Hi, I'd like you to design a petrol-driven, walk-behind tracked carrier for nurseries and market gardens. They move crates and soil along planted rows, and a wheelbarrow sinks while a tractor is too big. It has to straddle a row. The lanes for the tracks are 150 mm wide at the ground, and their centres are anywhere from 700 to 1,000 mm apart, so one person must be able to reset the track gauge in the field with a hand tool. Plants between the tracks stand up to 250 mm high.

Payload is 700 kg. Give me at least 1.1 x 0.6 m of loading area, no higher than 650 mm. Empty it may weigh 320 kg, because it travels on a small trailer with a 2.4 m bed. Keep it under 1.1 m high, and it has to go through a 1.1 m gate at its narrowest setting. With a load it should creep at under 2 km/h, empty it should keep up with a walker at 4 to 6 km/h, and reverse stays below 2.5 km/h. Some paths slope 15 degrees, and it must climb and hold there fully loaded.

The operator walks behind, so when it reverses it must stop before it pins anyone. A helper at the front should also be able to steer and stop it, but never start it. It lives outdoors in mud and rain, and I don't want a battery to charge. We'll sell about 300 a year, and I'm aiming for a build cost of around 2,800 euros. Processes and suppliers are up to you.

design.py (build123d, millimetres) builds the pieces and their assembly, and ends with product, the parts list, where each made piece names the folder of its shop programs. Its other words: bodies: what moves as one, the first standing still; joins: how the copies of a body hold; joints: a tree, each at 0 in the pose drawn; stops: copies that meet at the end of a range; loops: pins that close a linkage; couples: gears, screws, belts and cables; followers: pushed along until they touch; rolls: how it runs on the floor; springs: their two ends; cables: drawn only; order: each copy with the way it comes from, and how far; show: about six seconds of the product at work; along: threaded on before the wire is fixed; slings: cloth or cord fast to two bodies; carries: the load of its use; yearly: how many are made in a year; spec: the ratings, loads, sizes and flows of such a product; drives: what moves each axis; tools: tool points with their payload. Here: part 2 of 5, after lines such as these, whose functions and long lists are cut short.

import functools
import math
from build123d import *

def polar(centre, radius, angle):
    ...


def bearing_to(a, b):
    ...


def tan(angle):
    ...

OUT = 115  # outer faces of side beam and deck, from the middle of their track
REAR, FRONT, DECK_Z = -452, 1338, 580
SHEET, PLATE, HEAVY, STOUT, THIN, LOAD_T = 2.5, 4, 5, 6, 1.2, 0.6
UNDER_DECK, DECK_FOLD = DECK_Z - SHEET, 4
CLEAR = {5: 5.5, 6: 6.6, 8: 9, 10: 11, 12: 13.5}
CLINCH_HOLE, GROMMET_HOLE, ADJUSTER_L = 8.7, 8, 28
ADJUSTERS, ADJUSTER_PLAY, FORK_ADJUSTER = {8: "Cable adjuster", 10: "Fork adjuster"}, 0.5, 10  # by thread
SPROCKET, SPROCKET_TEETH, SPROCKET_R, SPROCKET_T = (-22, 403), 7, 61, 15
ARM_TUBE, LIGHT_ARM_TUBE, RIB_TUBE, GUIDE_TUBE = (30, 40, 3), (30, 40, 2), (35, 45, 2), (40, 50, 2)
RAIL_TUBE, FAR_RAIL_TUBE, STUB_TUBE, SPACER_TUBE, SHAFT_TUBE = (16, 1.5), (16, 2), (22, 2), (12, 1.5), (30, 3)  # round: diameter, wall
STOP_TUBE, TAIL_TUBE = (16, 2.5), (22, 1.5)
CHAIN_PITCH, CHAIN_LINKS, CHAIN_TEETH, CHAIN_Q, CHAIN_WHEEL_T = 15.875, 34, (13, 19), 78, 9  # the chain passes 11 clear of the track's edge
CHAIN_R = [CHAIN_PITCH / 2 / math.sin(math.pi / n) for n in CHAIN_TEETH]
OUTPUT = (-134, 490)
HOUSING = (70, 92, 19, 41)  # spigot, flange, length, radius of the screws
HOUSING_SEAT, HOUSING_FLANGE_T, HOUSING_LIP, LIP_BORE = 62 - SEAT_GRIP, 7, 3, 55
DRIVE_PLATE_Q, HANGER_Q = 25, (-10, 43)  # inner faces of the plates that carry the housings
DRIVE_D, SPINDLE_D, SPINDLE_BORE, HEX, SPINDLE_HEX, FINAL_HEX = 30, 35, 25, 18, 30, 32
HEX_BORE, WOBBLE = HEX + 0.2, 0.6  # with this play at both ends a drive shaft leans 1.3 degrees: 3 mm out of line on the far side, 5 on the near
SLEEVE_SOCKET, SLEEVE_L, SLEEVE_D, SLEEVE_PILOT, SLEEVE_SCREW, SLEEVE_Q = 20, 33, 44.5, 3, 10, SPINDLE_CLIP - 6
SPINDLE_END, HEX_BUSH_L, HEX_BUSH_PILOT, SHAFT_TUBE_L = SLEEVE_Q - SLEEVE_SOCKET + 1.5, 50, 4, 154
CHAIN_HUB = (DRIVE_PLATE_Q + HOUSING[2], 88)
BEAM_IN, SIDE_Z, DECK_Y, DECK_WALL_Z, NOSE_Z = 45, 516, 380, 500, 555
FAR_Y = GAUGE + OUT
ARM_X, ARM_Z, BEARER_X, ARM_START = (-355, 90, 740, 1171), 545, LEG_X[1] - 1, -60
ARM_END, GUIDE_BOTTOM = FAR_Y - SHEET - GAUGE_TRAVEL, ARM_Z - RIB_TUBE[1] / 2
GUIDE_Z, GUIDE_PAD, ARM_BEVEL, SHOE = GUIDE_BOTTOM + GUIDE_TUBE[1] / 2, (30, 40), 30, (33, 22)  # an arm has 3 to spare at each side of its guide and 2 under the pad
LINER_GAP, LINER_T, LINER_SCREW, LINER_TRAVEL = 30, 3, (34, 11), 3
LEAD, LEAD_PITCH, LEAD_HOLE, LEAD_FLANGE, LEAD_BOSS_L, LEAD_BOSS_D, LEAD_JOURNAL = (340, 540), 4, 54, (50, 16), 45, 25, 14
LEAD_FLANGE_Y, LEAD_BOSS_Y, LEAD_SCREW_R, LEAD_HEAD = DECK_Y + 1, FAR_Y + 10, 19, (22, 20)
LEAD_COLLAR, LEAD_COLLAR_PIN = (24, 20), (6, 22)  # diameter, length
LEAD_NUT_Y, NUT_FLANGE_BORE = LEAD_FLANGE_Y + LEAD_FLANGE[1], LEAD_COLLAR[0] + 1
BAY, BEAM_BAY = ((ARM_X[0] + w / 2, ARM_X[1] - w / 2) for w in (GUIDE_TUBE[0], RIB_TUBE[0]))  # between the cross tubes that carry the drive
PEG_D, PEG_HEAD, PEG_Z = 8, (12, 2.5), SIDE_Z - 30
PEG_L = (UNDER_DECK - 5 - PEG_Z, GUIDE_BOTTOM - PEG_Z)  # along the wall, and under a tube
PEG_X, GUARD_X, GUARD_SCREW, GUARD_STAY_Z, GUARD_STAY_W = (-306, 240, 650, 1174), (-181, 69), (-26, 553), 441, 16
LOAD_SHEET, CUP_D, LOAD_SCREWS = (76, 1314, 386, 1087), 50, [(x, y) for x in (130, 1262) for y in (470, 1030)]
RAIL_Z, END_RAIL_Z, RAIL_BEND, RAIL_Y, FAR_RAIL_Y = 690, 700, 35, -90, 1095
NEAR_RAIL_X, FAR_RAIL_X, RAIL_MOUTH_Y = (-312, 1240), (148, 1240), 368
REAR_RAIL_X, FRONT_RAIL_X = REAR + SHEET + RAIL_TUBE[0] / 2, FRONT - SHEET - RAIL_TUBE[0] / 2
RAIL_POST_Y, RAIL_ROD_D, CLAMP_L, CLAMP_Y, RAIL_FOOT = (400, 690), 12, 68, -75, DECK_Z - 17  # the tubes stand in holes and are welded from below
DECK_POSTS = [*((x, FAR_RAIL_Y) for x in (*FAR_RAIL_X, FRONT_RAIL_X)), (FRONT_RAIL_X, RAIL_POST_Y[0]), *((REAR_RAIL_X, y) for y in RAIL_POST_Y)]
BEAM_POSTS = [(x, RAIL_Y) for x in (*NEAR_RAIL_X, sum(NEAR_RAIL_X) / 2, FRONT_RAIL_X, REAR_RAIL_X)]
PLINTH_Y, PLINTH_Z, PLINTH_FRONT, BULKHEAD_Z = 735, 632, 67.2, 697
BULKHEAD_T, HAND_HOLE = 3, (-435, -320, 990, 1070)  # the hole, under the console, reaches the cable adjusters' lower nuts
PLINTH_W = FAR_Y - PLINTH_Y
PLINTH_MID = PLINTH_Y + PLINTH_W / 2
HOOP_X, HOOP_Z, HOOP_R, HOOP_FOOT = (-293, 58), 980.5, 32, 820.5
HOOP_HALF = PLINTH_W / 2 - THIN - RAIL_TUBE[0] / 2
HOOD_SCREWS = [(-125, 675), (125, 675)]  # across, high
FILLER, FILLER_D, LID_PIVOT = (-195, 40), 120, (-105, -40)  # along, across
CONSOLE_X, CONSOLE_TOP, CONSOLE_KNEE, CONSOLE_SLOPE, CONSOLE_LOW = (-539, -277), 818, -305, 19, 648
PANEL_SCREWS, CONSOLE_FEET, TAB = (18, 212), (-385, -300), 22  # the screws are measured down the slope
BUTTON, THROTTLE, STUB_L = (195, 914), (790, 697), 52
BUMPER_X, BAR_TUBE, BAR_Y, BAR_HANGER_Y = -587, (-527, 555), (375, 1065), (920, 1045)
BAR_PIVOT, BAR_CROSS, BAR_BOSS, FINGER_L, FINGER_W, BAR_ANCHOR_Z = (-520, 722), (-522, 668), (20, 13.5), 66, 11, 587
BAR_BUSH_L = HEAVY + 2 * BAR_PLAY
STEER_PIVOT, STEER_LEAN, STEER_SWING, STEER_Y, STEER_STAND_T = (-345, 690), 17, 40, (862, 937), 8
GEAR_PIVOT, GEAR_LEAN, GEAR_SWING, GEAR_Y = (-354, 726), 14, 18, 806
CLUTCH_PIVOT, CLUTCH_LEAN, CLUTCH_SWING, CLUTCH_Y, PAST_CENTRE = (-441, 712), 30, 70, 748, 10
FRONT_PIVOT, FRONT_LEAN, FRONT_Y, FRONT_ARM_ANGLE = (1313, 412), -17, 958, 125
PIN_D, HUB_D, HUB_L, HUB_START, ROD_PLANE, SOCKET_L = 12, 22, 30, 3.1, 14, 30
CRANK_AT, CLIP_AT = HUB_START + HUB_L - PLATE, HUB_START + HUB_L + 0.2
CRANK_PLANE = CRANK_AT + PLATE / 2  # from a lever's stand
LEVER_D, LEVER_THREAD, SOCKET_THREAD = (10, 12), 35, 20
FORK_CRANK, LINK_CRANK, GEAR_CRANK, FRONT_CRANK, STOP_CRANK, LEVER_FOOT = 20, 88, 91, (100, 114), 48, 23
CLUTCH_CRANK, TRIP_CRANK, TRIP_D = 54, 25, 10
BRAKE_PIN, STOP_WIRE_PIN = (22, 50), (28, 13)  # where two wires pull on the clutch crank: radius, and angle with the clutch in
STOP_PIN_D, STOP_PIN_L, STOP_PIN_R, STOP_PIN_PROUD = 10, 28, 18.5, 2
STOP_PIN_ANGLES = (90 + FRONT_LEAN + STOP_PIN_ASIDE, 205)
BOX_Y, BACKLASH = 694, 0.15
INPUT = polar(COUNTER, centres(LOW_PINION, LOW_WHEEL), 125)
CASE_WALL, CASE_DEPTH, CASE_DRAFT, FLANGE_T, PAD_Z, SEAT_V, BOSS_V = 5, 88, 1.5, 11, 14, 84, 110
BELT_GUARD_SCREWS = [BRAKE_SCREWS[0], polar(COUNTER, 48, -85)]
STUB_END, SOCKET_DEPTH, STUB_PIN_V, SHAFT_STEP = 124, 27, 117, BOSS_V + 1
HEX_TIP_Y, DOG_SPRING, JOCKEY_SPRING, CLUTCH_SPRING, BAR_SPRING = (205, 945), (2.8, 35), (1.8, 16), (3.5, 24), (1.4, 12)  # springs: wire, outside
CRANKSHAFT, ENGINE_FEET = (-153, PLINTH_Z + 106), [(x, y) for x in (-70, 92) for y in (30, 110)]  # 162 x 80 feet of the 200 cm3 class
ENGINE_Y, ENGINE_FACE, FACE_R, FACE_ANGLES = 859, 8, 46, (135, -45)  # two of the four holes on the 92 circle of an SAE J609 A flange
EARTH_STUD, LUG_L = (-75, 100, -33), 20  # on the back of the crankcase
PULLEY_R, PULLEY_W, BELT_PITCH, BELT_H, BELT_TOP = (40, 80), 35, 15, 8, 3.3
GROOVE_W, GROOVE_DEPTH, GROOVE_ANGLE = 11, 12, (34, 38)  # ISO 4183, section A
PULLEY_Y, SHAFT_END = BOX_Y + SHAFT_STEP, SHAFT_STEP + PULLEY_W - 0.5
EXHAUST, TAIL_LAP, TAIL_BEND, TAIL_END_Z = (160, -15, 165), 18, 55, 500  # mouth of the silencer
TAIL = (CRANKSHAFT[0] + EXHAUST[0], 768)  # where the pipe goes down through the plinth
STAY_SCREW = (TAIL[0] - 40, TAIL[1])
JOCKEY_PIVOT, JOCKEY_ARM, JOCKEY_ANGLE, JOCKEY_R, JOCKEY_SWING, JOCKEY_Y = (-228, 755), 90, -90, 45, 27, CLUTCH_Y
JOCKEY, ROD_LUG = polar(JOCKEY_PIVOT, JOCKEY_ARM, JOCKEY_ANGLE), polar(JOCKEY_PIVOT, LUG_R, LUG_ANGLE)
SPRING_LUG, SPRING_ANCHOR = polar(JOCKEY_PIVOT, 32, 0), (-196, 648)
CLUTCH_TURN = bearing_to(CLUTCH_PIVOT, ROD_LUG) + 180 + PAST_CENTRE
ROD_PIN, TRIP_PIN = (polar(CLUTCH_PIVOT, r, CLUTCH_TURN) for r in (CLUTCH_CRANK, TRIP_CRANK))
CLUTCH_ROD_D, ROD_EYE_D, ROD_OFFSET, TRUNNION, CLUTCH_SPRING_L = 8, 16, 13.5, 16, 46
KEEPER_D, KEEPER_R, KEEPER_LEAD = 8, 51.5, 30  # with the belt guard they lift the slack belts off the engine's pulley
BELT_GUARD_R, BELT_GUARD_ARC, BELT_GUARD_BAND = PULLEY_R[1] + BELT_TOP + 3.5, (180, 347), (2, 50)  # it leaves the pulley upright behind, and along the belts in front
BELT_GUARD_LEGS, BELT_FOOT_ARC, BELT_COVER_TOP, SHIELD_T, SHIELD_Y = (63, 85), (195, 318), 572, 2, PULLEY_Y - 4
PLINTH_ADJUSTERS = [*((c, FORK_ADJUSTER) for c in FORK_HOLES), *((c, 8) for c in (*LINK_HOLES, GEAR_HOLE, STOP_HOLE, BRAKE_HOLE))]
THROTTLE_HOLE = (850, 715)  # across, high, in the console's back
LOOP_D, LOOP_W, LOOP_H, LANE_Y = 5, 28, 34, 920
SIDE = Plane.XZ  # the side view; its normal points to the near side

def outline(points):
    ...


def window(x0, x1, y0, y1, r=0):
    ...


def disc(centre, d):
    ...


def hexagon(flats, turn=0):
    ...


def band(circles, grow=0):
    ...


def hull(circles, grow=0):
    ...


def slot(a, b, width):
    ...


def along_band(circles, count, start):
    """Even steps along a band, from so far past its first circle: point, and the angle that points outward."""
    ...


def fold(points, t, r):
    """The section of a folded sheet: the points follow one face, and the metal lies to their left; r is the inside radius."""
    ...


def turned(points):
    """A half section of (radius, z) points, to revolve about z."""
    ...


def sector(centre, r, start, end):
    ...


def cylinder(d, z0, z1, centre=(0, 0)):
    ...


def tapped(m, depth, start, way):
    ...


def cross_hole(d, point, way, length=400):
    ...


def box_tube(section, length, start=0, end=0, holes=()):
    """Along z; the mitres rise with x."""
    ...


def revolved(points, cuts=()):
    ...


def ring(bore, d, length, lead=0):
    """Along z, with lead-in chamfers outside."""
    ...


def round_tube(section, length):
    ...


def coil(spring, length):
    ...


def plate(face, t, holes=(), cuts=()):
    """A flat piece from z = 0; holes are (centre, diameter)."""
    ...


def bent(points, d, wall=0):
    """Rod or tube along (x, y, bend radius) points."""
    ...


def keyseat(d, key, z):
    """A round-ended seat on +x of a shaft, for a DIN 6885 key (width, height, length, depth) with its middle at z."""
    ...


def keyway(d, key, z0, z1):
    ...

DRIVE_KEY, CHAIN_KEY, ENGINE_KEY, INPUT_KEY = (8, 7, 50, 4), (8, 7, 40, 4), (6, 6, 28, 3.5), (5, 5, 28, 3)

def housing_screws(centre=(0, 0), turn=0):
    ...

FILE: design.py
def drive_sleeve_blank():
    r, socket, pilot, way = SLEEVE_D / 2, (SPINDLE_HEX + WOBBLE) / 2 - 0.1, SHAFT_TUBE[0] / 2 + 0.1, SHAFT_TUBE[0] / 2 - SHAFT_TUBE[1]
    return revolved([(socket + 1, 0), (r - 1, 0), (r, 1), (r, SLEEVE_L - 3), (r - 3, SLEEVE_L), (pilot, SLEEVE_L), (pilot, SLEEVE_L - SLEEVE_PILOT), (way, SLEEVE_L - SLEEVE_PILOT),
                     (way, SLEEVE_SOCKET + 4), (socket, SLEEVE_SOCKET + 4), (socket, 1)])


def make_drive_sleeve():
    """Rocks on the spindle's greased hexagon, and a set screw in a wide hole keeps it on"""
    with BuildPart() as sleeve:
        add(drive_sleeve_blank())
        extrude(hexagon(SPINDLE_HEX + WOBBLE), SLEEVE_SOCKET, mode=Mode.SUBTRACT)
        add(cross_hole(6, (0, 0, SLEEVE_SCREW), (0, 1, 0)), mode=Mode.SUBTRACT)
    return sleeve.part


def make_shaft_tube():
    return round_tube(SHAFT_TUBE, SHAFT_TUBE_L)


def hex_bush_blank():
    r, pilot, end = SHAFT_TUBE[0] / 2, SHAFT_TUBE[0] / 2 - SHAFT_TUBE[1] - 0.1, HEX_BUSH_L - HEX_BUSH_PILOT
    return revolved([(HEX / 2, -HEX_BUSH_PILOT), (pilot, -HEX_BUSH_PILOT), (pilot, 0), (r, 0), (r, end - 1), (r - 1, end), (HEX / 2 + 3, end), (HEX / 2, end - 3)])


def make_hex_bush():
    with BuildPart() as bush:
        add(hex_bush_blank())
        extrude(hexagon(HEX_BORE), HEX_BUSH_L, both=True, mode=Mode.SUBTRACT)
    return bush.part


HEX_START, HEX_PIN, HEX_PIN_HOLE = STUB_END - SOCKET_DEPTH + 1, STUB_PIN_V - (STUB_END - SOCKET_DEPTH + 1), 6.5
HEX_L = [abs(y - BOX_Y) - HEX_START for y in HEX_TIP_Y]


def hex_bar_blank(length):
    r = HEX / math.sqrt(3) + 0.01
    return revolved([(0, 0), (7, 0), (r, 2), (r, length - 5), (7, length), (0, length)])


def hex_bar(length):
    with BuildPart() as bar:
        add(hex_bar_blank(length))
        extrude(hexagon(HEX), length, mode=Mode.INTERSECT)
        add(cross_hole(HEX_PIN_HOLE, (0, -20, HEX_PIN), (0, 1, 0)), mode=Mode.SUBTRACT)
    return bar.part


def make_long_hex_bar():
    return hex_bar(HEX_L[0])


def make_short_hex_bar():
    return hex_bar(HEX_L[1])


BELLOWS_Y, BELLOWS_FOLDS, BELLOWS_FLANGE_T, CUFF_R, CUFF_L = (HEAVY + HOUSING_FLANGE_T - HANGER_Q[0], BOX_Y - BOSS_V + 14), 20, 1.5, 40.75, 14


def make_bellows():
    """Bought; covers the near drive shaft from its housing to the case's boss"""
    length, neck = BELLOWS_Y[1] - BELLOWS_Y[0], HOUSING[0] / 2 + 0.3
    step = (length - CUFF_L - 30) / BELLOWS_FOLDS / 2
    inside = [(neck, 0), *((neck - 7 * (k % 2), 15 + k * step) for k in range(2 * BELLOWS_FOLDS + 1)), (CUFF_R, length - CUFF_L - 4), (CUFF_R, length)]
    ears = housing_screws()[::2]
    with BuildPart() as bellows:
        revolve(turned(inside + [(r + 1, z) for r, z in inside[::-1]]), Axis.Z)
        add(plate(hull([(ears[0], 6), ((0, 0), neck + 1.2), (ears[1], 6), ((0, 0), neck + 1.2)]), BELLOWS_FLANGE_T, [((0, 0), 2 * neck), *((c, CLEAR[5]) for c in ears)]))
        add(Pos(Z=length - CUFF_L + 2) * ring(2 * CUFF_R + 1, 2 * CUFF_R + 3.4, 9))
    return bellows.part


CHAIN_WHEELS = [(OUTPUT, CHAIN_R[0]), (SPROCKET, CHAIN_R[1])]
CHAIN_STEPS = along_band(CHAIN_WHEELS, CHAIN_LINKS, 0)
CHAIN_TURNS = [min(CHAIN_STEPS, key=lambda step: math.dist(step[0], polar(c, r, bearing_to(other, c))))[1] for (c, r), other in zip(CHAIN_WHEELS, (SPROCKET, OUTPUT))]


def make_chain():
    """Sealed O-ring chain of size 530, with a joining link"""
    with BuildPart() as chain:
        for z in (5, -12):
            extrude(Plane.XY.offset(z) * Face(band(CHAIN_WHEELS, 7.5), [band(CHAIN_WHEELS, -7.5)]), 7, dir=(0, 0, 1))
        add([cylinder(10.16, -5, 5, point) for point, _ in CHAIN_STEPS])
    return chain.part


def chain_wheel(k, bore, hub=()):
    """Bought, with a roller's seat on +x"""
    seats = [hull([(polar((0, 0), CHAIN_R[k], a), 5.5), (polar((0, 0), CHAIN_R[k] + 7, a), 8)]) for a in (360 * n / CHAIN_TEETH[k] for n in range(CHAIN_TEETH[k]))]
    with BuildPart() as wheel:
        extrude(disc((0, 0), 2 * CHAIN_R[k] + 7), CHAIN_WHEEL_T / 2, both=True)
        for seat in seats:
            extrude(seat, CHAIN_WHEEL_T, both=True, mode=Mode.SUBTRACT)
        if hub:
            revolve(turned(hub), Axis.Z)
            add(keyway(DRIVE_D, CHAIN_KEY, -50, 50), mode=Mode.SUBTRACT)
        Hole(bore / 2, 50)
    return wheel.part


def make_upper_chain_wheel():
    return chain_wheel(0, SPINDLE_D)


def make_lower_chain_wheel():
    z0, z1 = (q - CHAIN_Q for q in CHAIN_HUB)
    return chain_wheel(1, DRIVE_D, [(0, z0), (20, z0), (20, z0 + 3), (25, z0 + 3), (25, z1), (0, z1)])


GUARD_FOLD, GUARD_TUCK, GUARD_FLANGE_TOP = 393, 22, 510


def guard(hand):
    """In the side view, from the face that lies on the beam; hand 1 has its outside toward +z."""
    (x0, x1), bend = GUARD_X, 2 * THIN
    face = [(x0 + bend, GUARD_FOLD + 1), (x1 - bend, GUARD_FOLD + 1), (x1 - bend, GUARD_FLANGE_TOP), (44, GUARD_FLANGE_TOP, 14), (-12, 568, 60), (x0 + bend, 568, 36)]
    walls = [(x0, -30 * hand), (x0, THIN * hand), (x1, THIN * hand), (x1, -12 * hand)]
    skirt = [(GUARD_FOLD + 10, 0), (GUARD_FOLD, 0), polar((GUARD_FOLD, 0), 70, 180 + GUARD_TUCK * hand)]
    with BuildPart() as tuck:
        extrude(Plane.YZ * fold(skirt[::-hand], THIN, THIN), 200, both=True)
        leaning = Plane((0, GUARD_FOLD, 0), x_dir=(1, 0, 0), z_dir=(0, -hand * tan(GUARD_TUCK), 1))
        extrude(leaning * outline([(x0 + bend, 5), (x0 + bend, -2), (-103, -51, 4), (-9, -51, 4), (43, -2), (43, 5)]), 10, both=True, mode=Mode.INTERSECT)
    with BuildPart() as cover:
        extrude(outline(face), THIN, dir=(0, 0, hand))
        extrude(SIDE.offset(-GUARD_FOLD - 1) * fold(walls[::-hand], THIN, THIN), GUARD_FLANGE_TOP - GUARD_FOLD - 1, dir=(0, 1, 0))
        add(tuck.part)
        extrude([disc(GUARD_SCREW, CLEAR[6]), *(slot((-147, 434 + 14 * k), (-77, 434 + 14 * k), 5) for k in range(3))], 5, both=True, mode=Mode.SUBTRACT)
        add(cross_hole(CLEAR[6], (x0 - 1, GUARD_STAY_Z, -(SHEET + GUARD_STAY_W / 2) * hand), (1, 0, 0), 5), mode=Mode.SUBTRACT)
    return cover.part


def make_near_guard():
    return guard(1)


def make_far_guard():
    return guard(-1)


def make_guard_stay():
    return plate(window(-GUARD_STAY_W / 2, GUARD_STAY_W / 2, -12, 120, 2), STOUT, [((0, 0), 6)])


# ================================================================ Deck and side beam
def notch(top, half):
    """Lets the drive shaft through a wall."""
    x, spread = OUTPUT[0] + 3, (top - DECK_WALL_Z + 1) * tan(30)
    return outline([(x - half - spread, DECK_WALL_Z - 1), (x + half + spread, DECK_WALL_Z - 1), (x + half, top, 4), (x - half, top, 4)])


def arm_window(x, aside, below, above):
    half, rise = ARM_TUBE[0] / 2 + aside, ARM_TUBE[1] / 2
    return window(x - half, x + half, ARM_Z - rise - below, ARM_Z + rise + above, 1)


def through_wall(y, faces):
    return [Solid.extrude(SIDE.offset(6 - y) * face, (0, 12, 0)) for face in faces]


def liner_screws():
    return [(x + hand * LINER_SCREW[0], ARM_Z + rise * LINER_SCREW[1]) for x in (ARM_X[0], ARM_X[3]) for hand in (-1, 1) for rise in (-1, 1)]


def post_hole(centre):
    """For a rail's post; at an end it opens toward the end plate."""
    onward = {REAR_RAIL_X: -10, FRONT_RAIL_X: 10}.get(centre[0])
    return slot(centre, (centre[0] + onward, centre[1]), RAIL_TUBE[0] + 0.1) if onward else disc(centre, RAIL_TUBE[0] + 0.1)


def make_deck():
    near = [notch(563, 26), disc(LEAD, LEAD_HOLE), *(arm_window(x, 3, 2, 2) for x in ARM_X[1:3]), *(arm_window(x, LINER_T + LINER_TRAVEL + 0.5, 2, 3) for x in ARM_X[::3]),
            *(disc(c, CLEAR[6]) for c in liner_screws()), outline([(1172, DECK_WALL_Z - 1), (FRONT + 1, DECK_WALL_Z - 1), (FRONT + 1, NOSE_Z), (1280, NOSE_Z, 30)])]
    far = [notch(540, 32), disc(LEAD, LEAD_BOSS_D + 0.3), disc(GUARD_SCREW, CLINCH_HOLE)]
    with BuildPart() as deck:
        extrude(Plane.YZ.offset(REAR + SHEET) * fold([(FAR_Y, SIDE_Z), (FAR_Y, DECK_Z), (DECK_Y, DECK_Z), (DECK_Y, DECK_WALL_Z)], SHEET, DECK_FOLD), FRONT - REAR - 2 * SHEET, dir=(1, 0, 0))
        add(through_wall(DECK_Y, near) + through_wall(FAR_Y, far), mode=Mode.SUBTRACT)
        top = [window(-444, 50, 745, 983, 6), *(disc(c, CLINCH_HOLE) for c in LOAD_SCREWS), *map(post_hole, DECK_POSTS)]
        extrude([Plane.XY.offset(DECK_Z) * face for face in top], 5, both=True, mode=Mode.SUBTRACT)
    return deck.part


def end_plate(width, depth):
    r = DECK_FOLD + SHEET
    return plate(outline([(0, -depth, 1), (width, -depth, 1), (width, 0, r), (0, 0, r)]), SHEET)


def make_deck_back():
    return end_plate(FAR_Y - DECK_Y, DECK_Z - SIDE_Z)


def make_deck_nose():
    return end_plate(FAR_Y - DECK_Y, DECK_Z - NOSE_Z)


def make_beam_end():
    return end_plate(OUT + BEAM_IN, DECK_Z - SIDE_Z)


def make_side_beam():
    with BuildPart() as beam:
        extrude(Plane.YZ.offset(REAR + SHEET) * fold([(BEAM_IN, SIDE_Z), (BEAM_IN, DECK_Z), (-OUT, DECK_Z), (-OUT, SIDE_Z)], SHEET, DECK_FOLD), FRONT - REAR - 2 * SHEET, dir=(1, 0, 0))
        add(through_wall(-OUT, [notch(540, 32), disc(GUARD_SCREW, CLINCH_HOLE)]) + through_wall(BEAM_IN, [notch(540, 32), *(arm_window(x, 0.5, 0, 1) for x in ARM_X)]), mode=Mode.SUBTRACT)
        extrude([Plane.XY.offset(DECK_Z) * post_hole(c) for c in BEAM_POSTS], 5, both=True, mode=Mode.SUBTRACT)
    return beam.part


GUIDE_L, RIB_L = FAR_Y - DECK_Y - 2 * SHEET, OUT + BEAM_IN - 2 * SHEET
PACKER = (10, UNDER_DECK - GUIDE_BOTTOM - GUIDE_TUBE[1])
ARM_L = ARM_END - SHOE[1] - ARM_START - ARM_TUBE[1] / 2 * tan(ARM_BEVEL)
BRACE_Z, BRACE_L = GUIDE_BOTTOM + LIGHT_ARM_TUBE[1] / 2, [BEARER_X - ARM_X[1] - tube[0] for tube in (GUIDE_TUBE, RIB_TUBE)]
BRACE_HOLE = (BRACE_Z - LEAD[1], LEAD[0] - ARM_X[1] - GUIDE_TUBE[0] / 2)  # down, along
NUT_TUBE_L = LEAD_FLANGE_Y - BEAM_IN


def make_guide():
    return box_tube(GUIDE_TUBE, GUIDE_L)


def make_end_guide():
    return box_tube(GUIDE_TUBE, GUIDE_L - LINER_GAP)


def make_packer():
    """Lets the deck bear on a guide"""
    return plate(window(-PACKER[0] / 2, PACKER[0] / 2, -PACKER[1] / 2, PACKER[1] / 2), GUIDE_L - 2 * LINER_GAP)


def make_guide_pad():
    """In the roof of a guide's mouth. The deck rests on an arm only here and at the arm's heel, and both are greased"""
    return plate(window(-GUIDE_PAD[0] / 2, GUIDE_PAD[0] / 2, 0, GUIDE_PAD[1], 2), PLATE)


def make_rib():
    return box_tube(RIB_TUBE, RIB_L)


def on_edge(section):
    return section[1], section[0], section[2]


def make_arm():
    """x is up; its slanted end rides over the guide's edge. The arms are welded into the beam while they stand in the deck, or in a jig taken from it."""
    return box_tube(on_edge(ARM_TUBE), ARM_L, 0, ARM_BEVEL)


def make_end_arm():
    return box_tube(on_edge(LIGHT_ARM_TUBE), ARM_L, 0, ARM_BEVEL)


def make_arm_shoe():
    """Finds the guide, and keeps the arm's end in its middle"""
    half = [(10, -20, 1), (10, 0.5), (SHOE[0] / 2, 0.5), (SHOE[0] / 2, 8, 6), (6, SHOE[1], 2)]
    return plate(outline(half + [(-p[0], *p[1:]) for p in half[::-1]]), PLATE)


def make_lead_brace():
    """Takes the lead screw's thrust from the deck's wall to two cross tubes"""
    return box_tube(LIGHT_ARM_TUBE, BRACE_L[0], holes=[cross_hole(LEAD_BOSS_D, (-50, -BRACE_HOLE[0], BRACE_HOLE[1]), (1, 0, 0))])


def make_nut_brace():
    return box_tube(LIGHT_ARM_TUBE, BRACE_L[1])


LOOP = [(-LOOP_W / 2, 0), (-LOOP_W / 2, -LOOP_H, 10), (LOOP_W / 2, -LOOP_H, 10), (LOOP_W / 2, 0)]


def make_cable_loop():
    return bent(LOOP, LOOP_D)


def make_nut_tube():
    return box_tube(LIGHT_ARM_TUBE, NUT_TUBE_L)


def make_liner():
    """From the arm's middle along x, and from the back of the deck's wall along y; slotted, and set to the arm once that is in."""
    edge, (x, z) = ARM_TUBE[0] / 2 + 0.5, LINER_SCREW
    with BuildPart() as liner:
        extrude(fold([(edge, -15), (edge, LINER_T), (x + 12, LINER_T)][::-1], LINER_T, LINER_T), ARM_TUBE[1] / 2, both=True)
        extrude([SIDE * slot((x - LINER_TRAVEL, rise * z), (x + LINER_TRAVEL, rise * z), CLEAR[6]) for rise in (-1, 1)], 5, both=True, mode=Mode.SUBTRACT)
    return liner.part


def nut_screws():
    return [polar((0, 0), LEAD_SCREW_R, a) for a in (35, 145, 215, 325)]


def nut_flange_blank():
    return ring(NUT_FLANGE_BORE, LEAD_FLANGE[0] - 1, LEAD_FLANGE[1], 0.5)


def make_nut_flange():
    """Carries the lead nut"""
    with BuildPart() as flange:
        add(nut_flange_blank())
        add([tapped(5, 10, (*c, LEAD_FLANGE[1]), (0, 0, -1)) for c in nut_screws()], mode=Mode.SUBTRACT)
    return flange.part


LEAD_SHOULDER, LEAD_TIP, LEAD_HEAD_Y = LEAD_BOSS_Y - LEAD_BOSS_L - 3.3, LEAD_NUT_Y - LEAD_COLLAR[1], LEAD_BOSS_Y + 3.3


def make_lead_screw():
    """Bought with its journals turned; z = 0 at its tip"""
    r, start, step, end = LEAD_JOURNAL / 2 - 0.03, LEAD_COLLAR[1], LEAD_SHOULDER - LEAD_TIP, LEAD_HEAD_Y + LEAD_HEAD[1] - LEAD_TIP
    pins = [cross_hole(d, (0, -20, z), (0, 1, 0)) for d, z in ((LEAD_COLLAR_PIN[0], start / 2), (5, end - LEAD_HEAD[1] / 2))]
    return revolved([(0, 0), (6, 0), (r, 1), (r, start), (8, start), (10, start + 2), (10, step), (r, step), (r, end - 1), (6, end), (0, end)], pins)


def lead_collar_blank():
    return ring(LEAD_JOURNAL, *LEAD_COLLAR, 0.3)


def make_lead_collar():
    """Pinned on the lead screw's tip, inside the nut's tube. It meets the nut and stops the beam at full width"""
    with BuildPart() as collar:
        add(lead_collar_blank())
        add(cross_hole(LEAD_COLLAR_PIN[0], (0, -20, LEAD_COLLAR[1] / 2), (0, 1, 0)), mode=Mode.SUBTRACT)
    return collar.part


def make_lead_nut():
    return revolved([(10.05, 0), (24.5, 0), (24.5, 7), (14, 7), (14, 40), (10.05, 40)], [cylinder(CLEAR[5], 0, 7, c) for c in nut_screws()])


def make_lead_boss():
    step = LEAD_BOSS_L - (LEAD_BOSS_Y - FAR_Y)
    r = LEAD_BOSS_D / 2 - 0.1
    return revolved([(9, 0), (r - 0.5, 0), (r, 0.5), (r, step), (19.5, step), (19.5, LEAD_BOSS_L), (9, LEAD_BOSS_L)])


def make_lead_bush():
    return revolved([(LEAD_JOURNAL / 2 + 0.02, -3), (13, -3), (13, 0), (9.025, 0), (9.025, 13), (8.5, 14), (LEAD_JOURNAL / 2 + 0.02, 14)])


def lead_head_blank():
    return ring(LEAD_JOURNAL, 2 * LEAD_HEAD[0] / math.sqrt(3) + 0.02, LEAD_HEAD[1])

def make_lead_head():
    """For a 22 mm ratchet or brace, which sets the gauge"""
    with BuildPart() as head:
        add(lead_head_blank())
        extrude(hexagon(LEAD_HEAD[0]), LEAD_HEAD[1], mode=Mode.INTERSECT)
        add(cross_hole(5, (0, -20, LEAD_HEAD[1] / 2), (0, 1, 0)), mode=Mode.SUBTRACT)
    return head.part


def peg(length):
    head, t = PEG_HEAD
    return revolved([(0, 0), (head / 2, 0), (head / 2, t), (PEG_D / 2, t), (PEG_D / 2, length), (0, length)])


def make_rope_peg():
    return peg(PEG_L[0])


def make_short_rope_peg():
    return peg(PEG_L[1])


def make_cable_stop():
    """Takes the adjuster of a front lever's cable"""
    return plate(window(-9, 9, -9, CRANK_PLANE, 1), PLATE, [((0, 0), 8 + ADJUSTER_PLAY)])


def make_load_sheet():
    return plate(window(*LOAD_SHEET, 8), LOAD_T, [(c, CUP_D + 0.4) for c in LOAD_SCREWS])


def make_sheet_cup():
    return revolved([(3.3, 0), (CUP_D / 2, 0), (CUP_D / 2, LOAD_T), (28, LOAD_T), (28, 2.8), (24, 2.8), (9, 1.2), (3.3, 1.2)])


# ---- Rails
def hoop(x0, x1, top):
    return [(x0, RAIL_FOOT), (x0, top, RAIL_BEND), (x1, top, RAIL_BEND), (x1, RAIL_FOOT)]


NEAR_RAIL, FAR_RAIL = hoop(*NEAR_RAIL_X, RAIL_Z), hoop(*FAR_RAIL_X, RAIL_Z)
FRONT_RAIL = [(FAR_RAIL_Y, RAIL_FOOT), (FAR_RAIL_Y, END_RAIL_Z, RAIL_BEND), (RAIL_MOUTH_Y, END_RAIL_Z)]
RAIL_ELBOW = [(RAIL_Y, RAIL_FOOT), (RAIL_Y, END_RAIL_Z, RAIL_BEND), (RAIL_Y + 80, END_RAIL_Z)]
RAIL_ROD_L, REAR_RAIL_L = 645, PLINTH_Y - 8 - RAIL_MOUTH_Y
RAIL_POST_L, END_POST_L = (z - RAIL_TUBE[0] / 2 - RAIL_FOOT for z in (RAIL_Z, END_RAIL_Z))


def make_near_rail():
    return bent(NEAR_RAIL, *RAIL_TUBE)


def make_far_rail():
    return bent(FAR_RAIL, *FAR_RAIL_TUBE)


def make_front_rail():
    return bent(FRONT_RAIL, *RAIL_TUBE)


def make_rail_elbow():
    return bent(RAIL_ELBOW, *RAIL_TUBE)


def make_rear_rail():
    return round_tube(RAIL_TUBE, REAR_RAIL_L)


def make_rail_post():
    return round_tube(RAIL_TUBE, RAIL_POST_L)


def make_end_post():
    return round_tube(RAIL_TUBE, END_POST_L)


def make_rail_rod():
    return ring(0, RAIL_ROD_D, RAIL_ROD_L)


def make_rail_clamp():
    with BuildPart() as clamp:
        add(round_tube(RAIL_TUBE, CLAMP_L))
        add(cross_hole(CLEAR[6], (0, 0, CLAMP_L / 2), (1, 0, 0)), mode=Mode.SUBTRACT)
    return clamp.part


def make_clamp_boss():
    return ring(6, 12, 10)


def make_knob():
    """Bought, with an M6 stud toward -z."""
    with BuildPart() as knob:
        revolve(turned([(0, -14), (3, -14), (3, 0), (7, 0), (7, 6), (14, 8), (14, 19, 2), (0, 19)]), Axis.Z)
        extrude([disc(polar((0, 0), 16.5, 45 * k), 8) for k in range(8)], 20, mode=Mode.SUBTRACT)
    return knob.part


# ================================================================ Plinth, hood and console; y = 0 is their middle
def make_plinth():
    half = PLINTH_W / 2
    feet = [(CRANKSHAFT[0] + x, ENGINE_Y + y) for x, y in ENGINE_FEET]
    cuts = [window(-292, -105, PULLEY_Y - 4, PULLEY_Y + PULLEY_W + 4, 6), *(slot((x - 6, y), (x + 6, y), CLEAR[8]) for x, y in feet),
            *(disc(c, m + ADJUSTER_PLAY) for c, m in PLINTH_ADJUSTERS), window(*HAND_HOLE, 15), disc(TAIL, 42), disc(STAY_SCREW, CLINCH_HOLE)]
    with BuildPart() as plinth:
        extrude(Plane.YZ.offset(REAR + PLATE) * fold([(half, DECK_Z), (half, PLINTH_Z), (-half, PLINTH_Z), (-half, DECK_Z)], PLATE, PLATE), PLINTH_FRONT - REAR - PLATE, dir=(1, 0, 0))
        extrude([Pos(0, -PLINTH_MID, PLINTH_Z) * cut for cut in cuts] + [Pos(Z=PLINTH_Z) * disc(c, CLINCH_HOLE) for c in console_screws()], 6, both=True, mode=Mode.SUBTRACT)
    return plinth.part


def console_screws():
    return [(x, hand * (PLINTH_W / 2 - SHEET - 20)) for x in CONSOLE_FEET for hand in (-1, 1)]


BAR_ARM_Y = PLINTH_W / 2 - SHEET - BAR_BOSS[1] - BAR_BUSH_L / 2


def make_plinth_back():
    half = PLINTH_W / 2
    return plate(outline([(-half, DECK_Z), (half, DECK_Z), (half, PLINTH_Z, 2 * PLATE), (-half, PLINTH_Z, 2 * PLATE)]), PLATE, [((BAR_ARM_Y, BAR_ANCHOR_Z), 6.2)])


def make_bulkhead():
    half = PLINTH_W / 2
    return plate(outline([(-half, DECK_Z), (half, DECK_Z), (half, BULKHEAD_Z, 3), (-half, BULKHEAD_Z, 3)]), BULKHEAD_T, [(c, CLEAR[6]) for c in HOOD_SCREWS])


HOOD_HOOP = [(HOOP_X[0], HOOP_FOOT), (HOOP_X[0], HOOP_Z, HOOP_R), (HOOP_X[1], HOOP_Z, HOOP_R), (HOOP_X[1], PLINTH_Z)]
HOOD_TOP = HOOP_Z + RAIL_TUBE[0] / 2 + THIN


def make_hood_hoop():
    return bent(HOOD_HOOP, *RAIL_TUBE)


def make_hood_wrap():
    r = RAIL_TUBE[0] / 2
    x0, x1 = HOOP_X[0] - r, HOOP_X[1] + r
    with BuildPart() as wrap:
        extrude(SIDE * fold([(x0, HOOP_FOOT + 3), (x0, HOOP_Z + r), (x1, HOOP_Z + r), (x1, 650)], THIN, HOOP_R + r), HOOP_HALF, both=True)
        add([cylinder(d, HOOP_Z, HOOD_TOP, c) for c, d in ((FILLER, FILLER_D), (LID_PIVOT, CLEAR[6]))], mode=Mode.SUBTRACT)
        add([cross_hole(CLINCH_HOLE, (x1 - 1, y, z), (1, 0, 0), 5) for y, z in HOOD_SCREWS], mode=Mode.SUBTRACT)
    return wrap.part


def hood_side(cuts):
    step = (CONSOLE_X[1] + 3, CONSOLE_TOP + 18)
    face = outline([(step[0], 641, 2), (HOOP_X[1], 641), (HOOP_X[1], HOOP_Z, HOOP_R), (HOOP_X[0], HOOP_Z, HOOP_R), (HOOP_X[0], step[1]), (*step, 2)])
    return plate(face, THIN, cuts=cuts + [slot((-124 + 16.5 * k, 938), (-95 + 16.5 * k, 867), 6) for k in range(8)])


def make_near_hood_side():
    return hood_side([])


def make_far_hood_side():
    """The window lets cooling air in, and a hand to the starter's grip, the choke, the fuel tap and the oil plug"""
    return hood_side([outline([(-255, 658, 20), (36, 658, 20), (36, 855, 20), (-100, 855, 10), (-122, 895, 20), (-255, 895, 20)])])


def make_filler_lid():
    return plate(hull([(FILLER, FILLER_D / 2 + 5), (LID_PIVOT, 14)]), THIN, [(LID_PIVOT, CLEAR[6])])


def make_hood_peg():
    return revolved([(0, 0), (6, 0), (6, 12), (4, 16), (0, 16)])


def on_slope(down, above=0):
    """A place so far down the console's slope, and so far above its edge."""
    return polar(polar((CONSOLE_KNEE, CONSOLE_TOP), down, 180 + CONSOLE_SLOPE), above, 90 + CONSOLE_SLOPE)


SLOPE_L = (CONSOLE_KNEE - CONSOLE_X[0]) / math.cos(math.radians(CONSOLE_SLOPE))
SLOPE = Plane((CONSOLE_KNEE, 0, CONSOLE_TOP), x_dir=(-1, 0, -tan(CONSOLE_SLOPE)), z_dir=(-tan(CONSOLE_SLOPE), 0, 1))  # x runs down it, y toward the near side
PANEL_SCREW_Y = PLINTH_W / 2 - SHEET - TAB / 2


def make_console():
    half, (x0, x1), shoulder = PLINTH_W / 2, CONSOLE_X, on_slope(SLOPE_L - 8)
    face = [(x1, PLINTH_Z), (x1, CONSOLE_TOP), (CONSOLE_KNEE, CONSOLE_TOP, SHEET), shoulder, (shoulder[0], shoulder[1] - 3.5), (x0 - 1, shoulder[1] - 3.5), (x0 - 1, CONSOLE_LOW), (REAR, CONSOLE_LOW, 3), (REAR, PLINTH_Z)]
    cuts = [slot((-440 + 41 * k, 712), (-428 + 41 * k, 684), 17) for k in range(3)]
    with BuildPart() as console:
        extrude(Plane.XY.offset(PLINTH_Z) * fold([(x1, half), (x0, half), (x0, -half), (x1, -half)], SHEET, SHEET), 200, dir=(0, 0, 1))
        extrude(SIDE * outline(face), PLINTH_W, both=True, mode=Mode.INTERSECT)
        extrude([SIDE * cut for cut in cuts], PLINTH_W, both=True, mode=Mode.SUBTRACT)
        add(cross_hole(GROMMET_HOLE, (x0 - 1, THROTTLE_HOLE[0] - PLINTH_MID, THROTTLE_HOLE[1]), (1, 0, 0), 5), mode=Mode.SUBTRACT)
    return console.part


def gate(pivot, leans, d, y):
    """A lever's slot in the panel; its ends are the lever's stops."""
    depth = abs(SLOPE.to_local_coords(Vector(pivot[0], 0, pivot[1])).Z)
    foot, ends = SLOPE.to_local_coords(Vector(pivot[0], 0, pivot[1])).X, []
    for lean, hand in zip(leans, (-1, 1)):
        a = lean - CONSOLE_SLOPE
        ends.append(foot + hand * (max(hand * (depth + t) * tan(a) for t in (0, SHEET)) + d / 2 / math.cos(math.radians(a)) - d / 2 - 1))
    return slot(*((x, PLINTH_MID - y - ROD_PLANE) for x in ends), d + 2)


def make_panel():
    gates = [*(gate(STEER_PIVOT, (STEER_LEAN, STEER_LEAN + STEER_SWING), 12, y) for y in STEER_Y), gate(GEAR_PIVOT, (GEAR_LEAN - GEAR_SWING, GEAR_LEAN + GEAR_SWING), 10, GEAR_Y),
             gate(CLUTCH_PIVOT, (CLUTCH_LEAN - CLUTCH_SWING, CLUTCH_LEAN), 10, CLUTCH_Y)]
    holes = [disc((BUTTON[0], PLINTH_MID - BUTTON[1]), 22.4), *(disc((s, hand * PANEL_SCREW_Y), CLEAR[6]) for s in PANEL_SCREWS for hand in (-1, 1))]
    with BuildPart() as panel:
        extrude(SIDE * fold([on_slope(SLOPE_L), on_slope(0), (CONSOLE_X[1], CONSOLE_TOP), (CONSOLE_X[1], CONSOLE_TOP + 16)], SHEET, SHEET), PLINTH_W / 2, both=True)
        extrude([SLOPE * cut for cut in gates + holes], 4, both=True, mode=Mode.SUBTRACT)
    return panel.part


def make_panel_tab():
    return plate(window(-TAB / 2, TAB / 2, -TAB / 2, TAB / 2, 1), STOUT, [((0, 0), 6)])


def make_console_foot():
    return plate(window(-12, 12, -20, 10, 1), HEAVY, [((0, 0), CLEAR[6])])


def make_throttle_stub():
    return round_tube(STUB_TUBE, STUB_L)  # the 22 mm of a handlebar


BUMPER_HALF = PLINTH_W / 2 + 1 + SHEET
BUMPER_TUBE, BUMPER_TUBE_L = (BUMPER_X + SHEET + STOP_TUBE[0] / 2, 648), 2 * BAR_ARM_Y - HEAVY


def make_bumper():
    face = [(BUMPER_X - 1, 637), (-575, 637), (-544, 641), (-458, 641, 2), (-492, 681, 6), (-548, 681, 10), (-578, 662), (BUMPER_X - 1, 662)]
    with BuildPart() as bumper:
        extrude(Plane.XY.offset(630) * fold([(-450, BUMPER_HALF), (BUMPER_X, BUMPER_HALF), (BUMPER_X, -BUMPER_HALF), (-450, -BUMPER_HALF)], SHEET, SHEET), 60, dir=(0, 0, 1))
        extrude(SIDE * outline(face), PLINTH_W, both=True, mode=Mode.INTERSECT)
    return bumper.part


def make_bumper_tube():
    """Backs the bumper's strip between the bar's arms, so that a push at its middle trips the clutch lever"""
    return round_tube(STOP_TUBE, BUMPER_TUBE_L)


def make_bar_hanger():
    (x0, top), (x1, low) = BAR_CROSS, BAR_TUBE
    face = outline([(x0 + 12, top + 12, 11), (x0 - 12, top + 12, 11), (x0 - 12, top - 24, 20), (x1 - 6.5, low + 2), (x1 + 6.5, low + 2), (x0 + 4, top - 36, 30), (x0 + 12, top - 10, 11)])
    return plate(face, HEAVY, [(c, STOP_TUBE[0] + 0.3) for c in (BAR_CROSS, BAR_TUBE)])


BAR_REACH = math.dist(BAR_PIVOT, BAR_TUBE)
BAR_SWING = math.degrees(math.asin((REAR - STOP_TUBE[0] / 2 - BAR_PIVOT[0]) / BAR_REACH) - math.asin((BAR_TUBE[0] - BAR_PIVOT[0]) / BAR_REACH))  # until the tube meets the deck
FINGER_TURN, FINGER_GAP = bearing_to(BAR_PIVOT, TRIP_PIN), 0.5


def on_finger(out, under):
    """A place so far from the bar's pivot along a finger, and so far under its face."""
    return polar(polar(BAR_PIVOT, out, FINGER_TURN), TRIP_D / 2 + FINGER_GAP + under, FINGER_TURN - 90)


BAR_HOOK, BAR_ANCHOR = on_finger(FINGER_L - 10, 6), (REAR - 11, BAR_ANCHOR_Z)
BAR_SPRING_L = round(math.dist(BAR_HOOK, BAR_ANCHOR) - 20)


def make_bar_arm():
    """Hangs the stop bar inside the console, with its heel on the back wall and its strut on the bumper. The near one's finger lifts the trip pin, and the far one's takes the spring"""
    heel, back = CONSOLE_X[0] + SHEET, BUMPER_X + SHEET
    face = outline([(-533, 735, 12), (-533, 684, 6), (heel, 678, 2), (heel, 656, 2), (-533, 652, 2), (-533, 646, 2), (-546, 646, 10), (back, 660), (back, 638), (-546, 635), (-509, 635, 14), (-507, 694, 14),
                    (*on_finger(FINGER_L, FINGER_W), 3), (*on_finger(FINGER_L, 0), 1), (*on_finger(18, 0), 6), (-507, 735, 12)])
    return plate(face, HEAVY, [(BAR_PIVOT, 12.2), (BAR_CROSS, STOP_TUBE[0] + 0.3), (BAR_HOOK, 4)])


BAR_CROSS_L = 2 * BAR_ARM_Y + HEAVY


def make_bar_cross_tube():
    return round_tube(STOP_TUBE, BAR_CROSS_L)


def make_bar_spring():
    return coil(BAR_SPRING, BAR_SPRING_L)


def make_bar_boss():
    return ring(8, *BAR_BOSS)


def make_stop_bar():
    return round_tube(STOP_TUBE, BAR_Y[1] - BAR_Y[0])


def make_bar_bush():
    return ring(8.2, 11.9, BAR_BUSH_L)


# ================================================================ Levers; each is drawn upright, its pivot at the origin
def lever_stand(pivot, back, front, t=STOUT, head=16):
    low = PLINTH_Z - pivot[1]
    return plate(outline([(back, low), (front, low), (head, head, head - 3), (-head, head, head - 3)]), t, [((0, 0), PIN_D + 0.2)])


def make_steering_stand():
    return lever_stand(STEER_PIVOT, -24, 24, STEER_STAND_T)


def make_gear_stand():
    return lever_stand(GEAR_PIVOT, -22, 22, head=13)


def make_clutch_stand():
    return lever_stand(CLUTCH_PIVOT, -5, 40)


def make_front_bracket():
    holes = [((0, 0), PIN_D + 0.2), *((polar((0, 0), STOP_PIN_R, a), STOP_PIN_D + 0.2) for a in STOP_PIN_ANGLES)]
    return plate(window(-57, 13, -17, UNDER_DECK - FRONT_PIVOT[1], 2), HEAVY, holes)


def make_stop_pin():
    """Through a front bracket: the upper one stops the lever going back, and the lower one the stop lever's tail going back."""
    return ring(0, STOP_PIN_D, STOP_PIN_L)


def make_lever_pin():
    r, end = PIN_D / 2 - 0.03, CLIP_AT + 3.2
    return revolved([(0, -6), (r - 0.5, -6), (r, -5.5), (r, 0), (8.5, 0), (8.5, 3), (r, 3), (r, CLIP_AT), (4.5, CLIP_AT), (4.5, CLIP_AT + 1.15), (r, CLIP_AT + 1.15), (r, end - 0.5), (r - 0.5, end), (0, end)])


def make_lever_hub():
    return ring(PIN_D, HUB_D - 0.4, HUB_L, 0.5)


def lever_socket(m):
    return revolved([(0, 0), (m / 2 + 3.5, 0), (m / 2 + 3.5, SOCKET_L), (0, SOCKET_L)], [tapped(m, SOCKET_THREAD, (0, 0, SOCKET_L), (0, 0, -1))])


def make_large_socket():
    return lever_socket(LEVER_D[1])


def make_small_socket():
    return lever_socket(LEVER_D[0])


def crank_plate(radii):
    ends = [((r, 0), 8) for r in (min(radii), max(radii))]
    circles = [((0, 0), 17), ends[1]] + [((0, 0), 17), ends[0]] * (min(radii) < 0)
    return plate(hull(circles), PLATE, [((0, 0), HUB_D), *(((r, 0), 6.2) for r in radii)])


def make_clutch_crank():
    hub, rod = ((0, 0), 17), (CLUTCH_CRANK, 0)
    wires = [polar((0, 0), r, CLUTCH_TURN - angle) for r, angle in (BRAKE_PIN, STOP_WIRE_PIN)]
    return plate(hull([(rod, 8), hub, *((c, 7) for c in wires), hub]), PLATE, [((0, 0), HUB_D), (rod, 8.2), ((TRIP_CRANK, 0), TRIP_D + 0.2), *((c, 6.2) for c in wires)])


def make_steering_crank():
    return crank_plate((FORK_CRANK, -LINK_CRANK))


def make_gear_crank():
    return crank_plate((GEAR_CRANK,))


def make_front_crank():
    return crank_plate(FRONT_CRANK)


def make_stop_crank():
    return crank_plate((STOP_CRANK,))


def make_spring_peg():
    return revolved([(0, 0), (3, 0), (3, PLATE), (4.5, PLATE), (4.5, 11), (3, 11), (3, 19), (4.5, 19), (4.5, 22), (0, 22)])


TRIP_L = 30


def make_trip_pin():
    return ring(0, TRIP_D, TRIP_L)


STEERING_LEVER = [(0, LEVER_FOOT), (0, 220, 30), polar((0, 220), 100, 48)]
CLUTCH_LEVER = [(0, LEVER_FOOT), (0, 125, 30), polar((0, 125), 78, 111)]
GEAR_LEVER_L, FRONT_LEVER_L, STOP_LEVER_L, STOP_TAIL_L = 179 - LEVER_FOOT, 178, 154, 12


def make_steering_lever():
    return bent(STEERING_LEVER, LEVER_D[1])


def make_clutch_lever():
    return bent(CLUTCH_LEVER, LEVER_D[0])


def make_gear_lever():
    return ring(0, LEVER_D[0], GEAR_LEVER_L)


def make_front_lever():
    return ring(0, LEVER_D[0], FRONT_LEVER_L)


def make_stop_lever():
    return ring(0, LEVER_D[0], STOP_LEVER_L)


def make_stop_tail():
    return ring(0, LEVER_D[0], STOP_TAIL_L)


def grip(bore, d0, d1, length, flange=0, ribs=0):
    """Bought, and 0.4 tight on its lever; z = 0 at the lever's end."""
    foot = [(flange / 2, 3 - length, 1), (flange / 2, 7 - length, 1), (d0 / 2, 7 - length)] if flange else [(d0 / 2, 3 - length, 1)]
    grooves = [Solid.make_torus((d1 + (d0 - d1) * k / (ribs + 1)) / 2 + 1.4, 2, Plane((0, 0, 3 - (length - 4) * k / (ribs + 1)))) for k in range(1, ribs + 1)]
    return revolved([(bore / 2 - 0.2, 0), (bore / 2 - 0.2, 3 - length), *foot, (d1 / 2, 3, 3), (0, 3), (0, 0)], grooves)


def make_long_grip():
    return grip(12, 22, 25, 86, 28, 9)


def make_grip():
    return grip(10, 17, 21, 56)


PINCH_Z = -19


def make_throttle_body():
    """Bought; x along its tube, z up."""
    with BuildPart() as body:
        extrude(Plane.YZ * disc((0, 0), 29), 9, both=True)
        add([cylinder(42, 10, 20), cylinder(42, 29, 33), cylinder(10, 20, 29), Solid.make_box(12, 14, 12, Plane((-6, -7, -24)))])
        add([Solid.make_box(20, 2, 20, Plane((-10, -1, -26))), cross_hole(5, (0, 0, PINCH_Z), (0, 1, 0)), cross_hole(CLEAR[5], (0, 0, PINCH_Z), (0, -1, 0))], mode=Mode.SUBTRACT)
        extrude(Plane.YZ * disc((0, 0), 22), 30, both=True, mode=Mode.SUBTRACT)
    return body.part


def make_throttle_lever():
    with BuildPart() as lever:
        extrude(Plane.XY.offset(20.2) * hull([((0, 0), 17), ((-32, -8), 8)]), 8.6)
        add(cylinder(16, 25, 38, (-34, -9)))
        Hole(5.1, 40)
    return lever.part


def make_stop_button():
    """Bought, for a 22 mm hole; z = 0 on the panel."""
    return revolved([(0, -40), (10, -40), (10, -14), (11, -14), (11, 0), (14, 0), (14, 6), (10, 6), (10, 13), (16, 13), (16, 19, 4), (0, 21)])


# ================================================================ Engine and belt clutch
def make_engine():
    """Bought; the origin is on the crankshaft's axis, in the face that the shaft leaves."""
    def block(x0, x1, y0, y1, z0, z1, r):
        return Solid.extrude(SIDE.offset(-y0) * window(x0, x1, z0, z1, r), (0, y1 - y0, 0))

    barrel = Plane((0, 75, 0), x_dir=(0, 1, 0), z_dir=(1, 0, tan(25)))
    with BuildPart() as engine:
        add([block(-85, 107, 15, 125, -106, -84, 4), block(-75, 85, ENGINE_FACE, 150, -92, 75, 45), cross_hole(70, (0, 0, 0), (0, 1, 0), 10)])  # foot and crankcase
        extrude(barrel.offset(60) * window(-36, 36, -36, 36, 20), 125)  # cylinder, fins and rocker cover
        extrude([barrel.offset(92 + 11 * k) * window(-52, 52, -48, 48, 14) for k in range(8)], 3)
        extrude(barrel.offset(185) * window(-42, 42, -32, 32, 14), 22)
        add([cross_hole(204, (0, 150, 0), (0, 1, 0), 62), block(0, 175, 140, 205, -20, 95, 25), cross_hole(150, (0, 212, 0), (0, 1, 0), 38), block(-25, 25, 228, 248, 70, 90, 8)])  # fan cowl and recoil starter
        add([block(-120, 35, 15, 215, 112, 222, 28), block(-50, 10, 40, 140, 70, 115, 4), cylinder(62, 220, 240, (FILLER[0] - CRANKSHAFT[0], PLINTH_MID + FILLER[1] - ENGINE_Y))])  # tank
        add([block(50, 190, 5, 105, 130, 220, 20), cylinder(26, 70, 135, (125, 45)), cross_hole(TAIL_TUBE[0] - 2 * TAIL_TUBE[1] - 0.4, EXHAUST, (0, 1, 0), 25)])  # silencer
        add([block(60, 185, 125, 225, 135, 225, 15), cylinder(36, 85, 140, (120, 170)), *(block(x, x + 10, 180, 235, 100, 105, 2) for x in (106, 124))])  # carburettor, air filter, fuel tap and choke
        add([cross_hole(25.4, (0, 0, 0), (0, 1, 0), 60), *(cylinder(8, -106, -86, c) for c in ENGINE_FEET), cross_hole(6, EARTH_STUD, (1, 0, 0), 14), cross_hole(5, TAIL_SCREW, (0, 0, -1), 11)], mode=Mode.SUBTRACT)
        add([cross_hole(8, c, (0, 1, 0), 16) for c in FACE_HOLES], mode=Mode.SUBTRACT)
    return engine.part


TAIL_SCREW = Vector(EXHAUST) + Vector(0, TAIL_LAP / 2, TAIL_TUBE[0] / 2)
FACE_HOLES = [Vector(x, ENGINE_FACE, z) for x, z in (polar((0, 0), FACE_R, a) for a in FACE_ANGLES)]
TAIL_REACH = ENGINE_Y + EXHAUST[1] + TAIL_LAP - TAIL[1]
TAIL_PIPE = [(0, 0), (TAIL_REACH, 0, TAIL_BEND), (TAIL_REACH, TAIL_END_Z - CRANKSHAFT[1] - EXHAUST[2])]


def make_tail_pipe():
    """Leads the exhaust out of the hood, down through plinth and deck to the open air between the tracks."""
    with BuildPart() as pipe:
        add(bent(TAIL_PIPE, *TAIL_TUBE))
        add(cross_hole(CLEAR[5], (TAIL_LAP / 2, 0, 0), (0, 1, 0)), mode=Mode.SUBTRACT)
    return pipe.part


STAY_T = 1.5


def make_pipe_stay():
    """Steadies the pipe, keeps it off the paint and shuts the hole; its slot follows the engine's."""
    x = STAY_SCREW[0] - TAIL[0]
    return plate(hull([((0, 0), 24), ((x - 6, 0), 10)]), STAY_T, [((0, 0), TAIL_TUBE[0] + 0.8)], [slot((x - 6, 0), (x + 6, 0), CLEAR[6])])


def make_earth_lug():
    with BuildPart() as lug:
        extrude(hull([((0, 0), 6), ((LUG_L - 3, 0), 2.2)]), 0.8)
        add(cross_hole(4, (LUG_L - 8, 0, 2), (1, 0, 0), 8))
        Hole(3.2, 5)
    return lug.part


def make_grommet():
    r = GROMMET_HOLE / 2 + 0.1
    return revolved([(2.6, -7), (r - 0.5, -7), (r, -5), (r, 0), (5.5, 0), (5.5, 1.5, 1), (2.6, 1.5)])


ENGINE_SHAFT = ENGINE_Y - PULLEY_Y - 0.5


def make_crankshaft():
    """The engine's 20 mm keyed shaft, toward +z."""
    step = ENGINE_Y - PULLEY_Y - PULLEY_W
    return revolved([(0, -59.8), (12.5, -59.8), (12.5, step), (10, step), (10, ENGINE_SHAFT), (0, ENGINE_SHAFT)], [keyseat(20, ENGINE_KEY, step + PULLEY_W / 2), cylinder(8, ENGINE_SHAFT - 24, ENGINE_SHAFT)])


def groove_half(depth, angle):
    return GROOVE_W / 2 + (BELT_TOP - depth) * tan(angle / 2)


def pulley_rim(k):
    top, points = PULLEY_R[k] + BELT_TOP, []
    mouth, floor = (groove_half(depth, GROOVE_ANGLE[k]) for depth in (0, GROOVE_DEPTH))
    for z in ((PULLEY_W - BELT_PITCH) / 2, (PULLEY_W + BELT_PITCH) / 2):
        points += [(top, z - mouth), (top - GROOVE_DEPTH, z - floor), (top - GROOVE_DEPTH, z + floor), (top, z + mouth)]
    return [(top, 0), *points, (top, PULLEY_W)]


def pulley_dish(face=PULLEY_W):
    return [(66, face), (64.5, 8, 6), (18.5, 8, 6), (17, face)]


def engine_pulley_blank():
    return revolved([(10, 0), *pulley_rim(0), (10, PULLEY_W)])


def input_pulley_blank():
    return revolved([(7.5, 0), *pulley_rim(1), *pulley_dish(), (7.5, PULLEY_W)])


def keyed(blank, bore, key):
    with BuildPart() as pulley:
        add(blank)
        add(keyway(bore, key, 0, PULLEY_W), mode=Mode.SUBTRACT)
    return pulley.part


def make_engine_pulley():
    return keyed(engine_pulley_blank(), 20, ENGINE_KEY)


def make_input_pulley():
    return keyed(input_pulley_blank(), 15, INPUT_KEY)


def in_box(place):
    return OUTPUT[0] + place[0], OUTPUT[1] + place[1]


BELT_WHEELS = [(in_box(INPUT), PULLEY_R[1]), (CRANKSHAFT, PULLEY_R[0]), (JOCKEY, -JOCKEY_R - BELT_TOP)]


def make_belt():
    path = band(BELT_WHEELS)
    section = [(BELT_TOP - depth, hand * (min(groove_half(depth, a) for a in GROOVE_ANGLE) - 0.02)) for depth, hand in ((0, 1), (0, -1), (BELT_H, -1), (BELT_H, 1))]
    with BuildPart() as belt:
        sweep(Plane(path @ 0, x_dir=(path % 0).cross(Vector(0, 0, 1)), z_dir=path % 0) * outline(section), path)
    return belt.part


def make_jockey_stand():
    (x, z), front = JOCKEY_PIVOT, SPRING_ANCHOR[0] + 14
    return plate(outline([(x - 34, PLINTH_Z), (front, PLINTH_Z), (front, SPRING_ANCHOR[1] + 8, 10), (x + 14, z + 15, 12), (x - 15, z + 15, 12)]), HEAVY, [(JOCKEY_PIVOT, PIN_D + 0.2), (SPRING_ANCHOR, 6.2)])


KEEPER_L, KEEPER = ENGINE_Y + ENGINE_FACE - 0.5 - PULLEY_Y, polar((0, 0), KEEPER_R, KEEPER_LEAD)


def make_keeper():
    return ring(0, KEEPER_D, KEEPER_L)


def make_keeper_foot():
    """Bolted to the engine's face, and swung aside to change the belts."""
    return plate(hull([((FACE_R, 0), 9), (KEEPER, 8)]), PLATE, [((FACE_R, 0), CLEAR[8]), (KEEPER, KEEPER_D + 0.2)])


def guard_band(r):
    """Clockwise round the input pulley, about its axis."""
    (low, high), (rear, front) = BELT_GUARD_ARC, BELT_GUARD_LEGS
    return [polar(polar((0, 0), r, high), front, high + 90), (*polar((0, 0), r / math.cos(math.radians((high - low) / 2)), (high + low) / 2), r), polar(polar((0, 0), r, low), rear, low - 90)]


def make_belt_guard():
    """With its cover, the shield and the cross tube that its rear leg ends under, it shuts in the pulley and the belts' nip."""
    t, width = BELT_GUARD_BAND
    return plate(fold([p[:2] for p in guard_band(BELT_GUARD_R)], t, BELT_GUARD_R), width)


def make_belt_cover():
    (front, low, rear), top, tube = guard_band(BELT_GUARD_R + BELT_GUARD_BAND[0]), BELT_COVER_TOP - in_box(INPUT)[1], BAY[0] + 2 - in_box(INPUT)[0]
    return plate(outline([front, low, rear, (tube, rear[1]), (tube, top, 4), (front[0], top, 4)]), THIN)


def make_belt_shield():
    """Welded round the corner of the rear cross tube; it closes the side toward the gearbox, whose bosses pass under it."""
    (x, z), back = in_box(INPUT), in_box(INPUT)[0] - BELT_GUARD_R - 4
    return plate(outline([(BAY[0], BELT_COVER_TOP), (BAY[0], GUIDE_BOTTOM, 3), (back, GUIDE_BOTTOM), (back, z, 4), (x - 36, z, 4), (x - 36, z + 36, 25), (x + 30, z + 36, 4), (x + 30, BELT_COVER_TOP, 4)]), SHIELD_T)


def make_belt_guard_foot():
    r, screws = BELT_GUARD_R + BELT_GUARD_BAND[0], [(x - INPUT[0], z - INPUT[1]) for x, z in BELT_GUARD_SCREWS]
    with BuildPart() as foot:
        extrude(sector((0, 0), r + 14, *BELT_FOOT_ARC), PLATE)
        extrude(hull([(screws[0], 9), (polar((0, 0), r + 7, 300), 6), (screws[1], 9)]), PLATE)
        extrude([disc((0, 0), 2 * r), *(disc(c, CLEAR[6]) for c in screws)], PLATE, mode=Mode.SUBTRACT)
    return foot.part


def make_jockey_arm():
    face = hull([(JOCKEY, 13), (SPRING_LUG, 9), (ROD_LUG, 17)])
    return plate(face, PLATE, [(JOCKEY_PIVOT, HUB_D), (ROD_LUG, HUB_D), (JOCKEY, CLEAR[10]), (SPRING_LUG, 6.2)])


TRUNNION_HEAD, TRUNNION_HOLE = ROD_OFFSET + 9, CLUTCH_ROD_D + 0.5
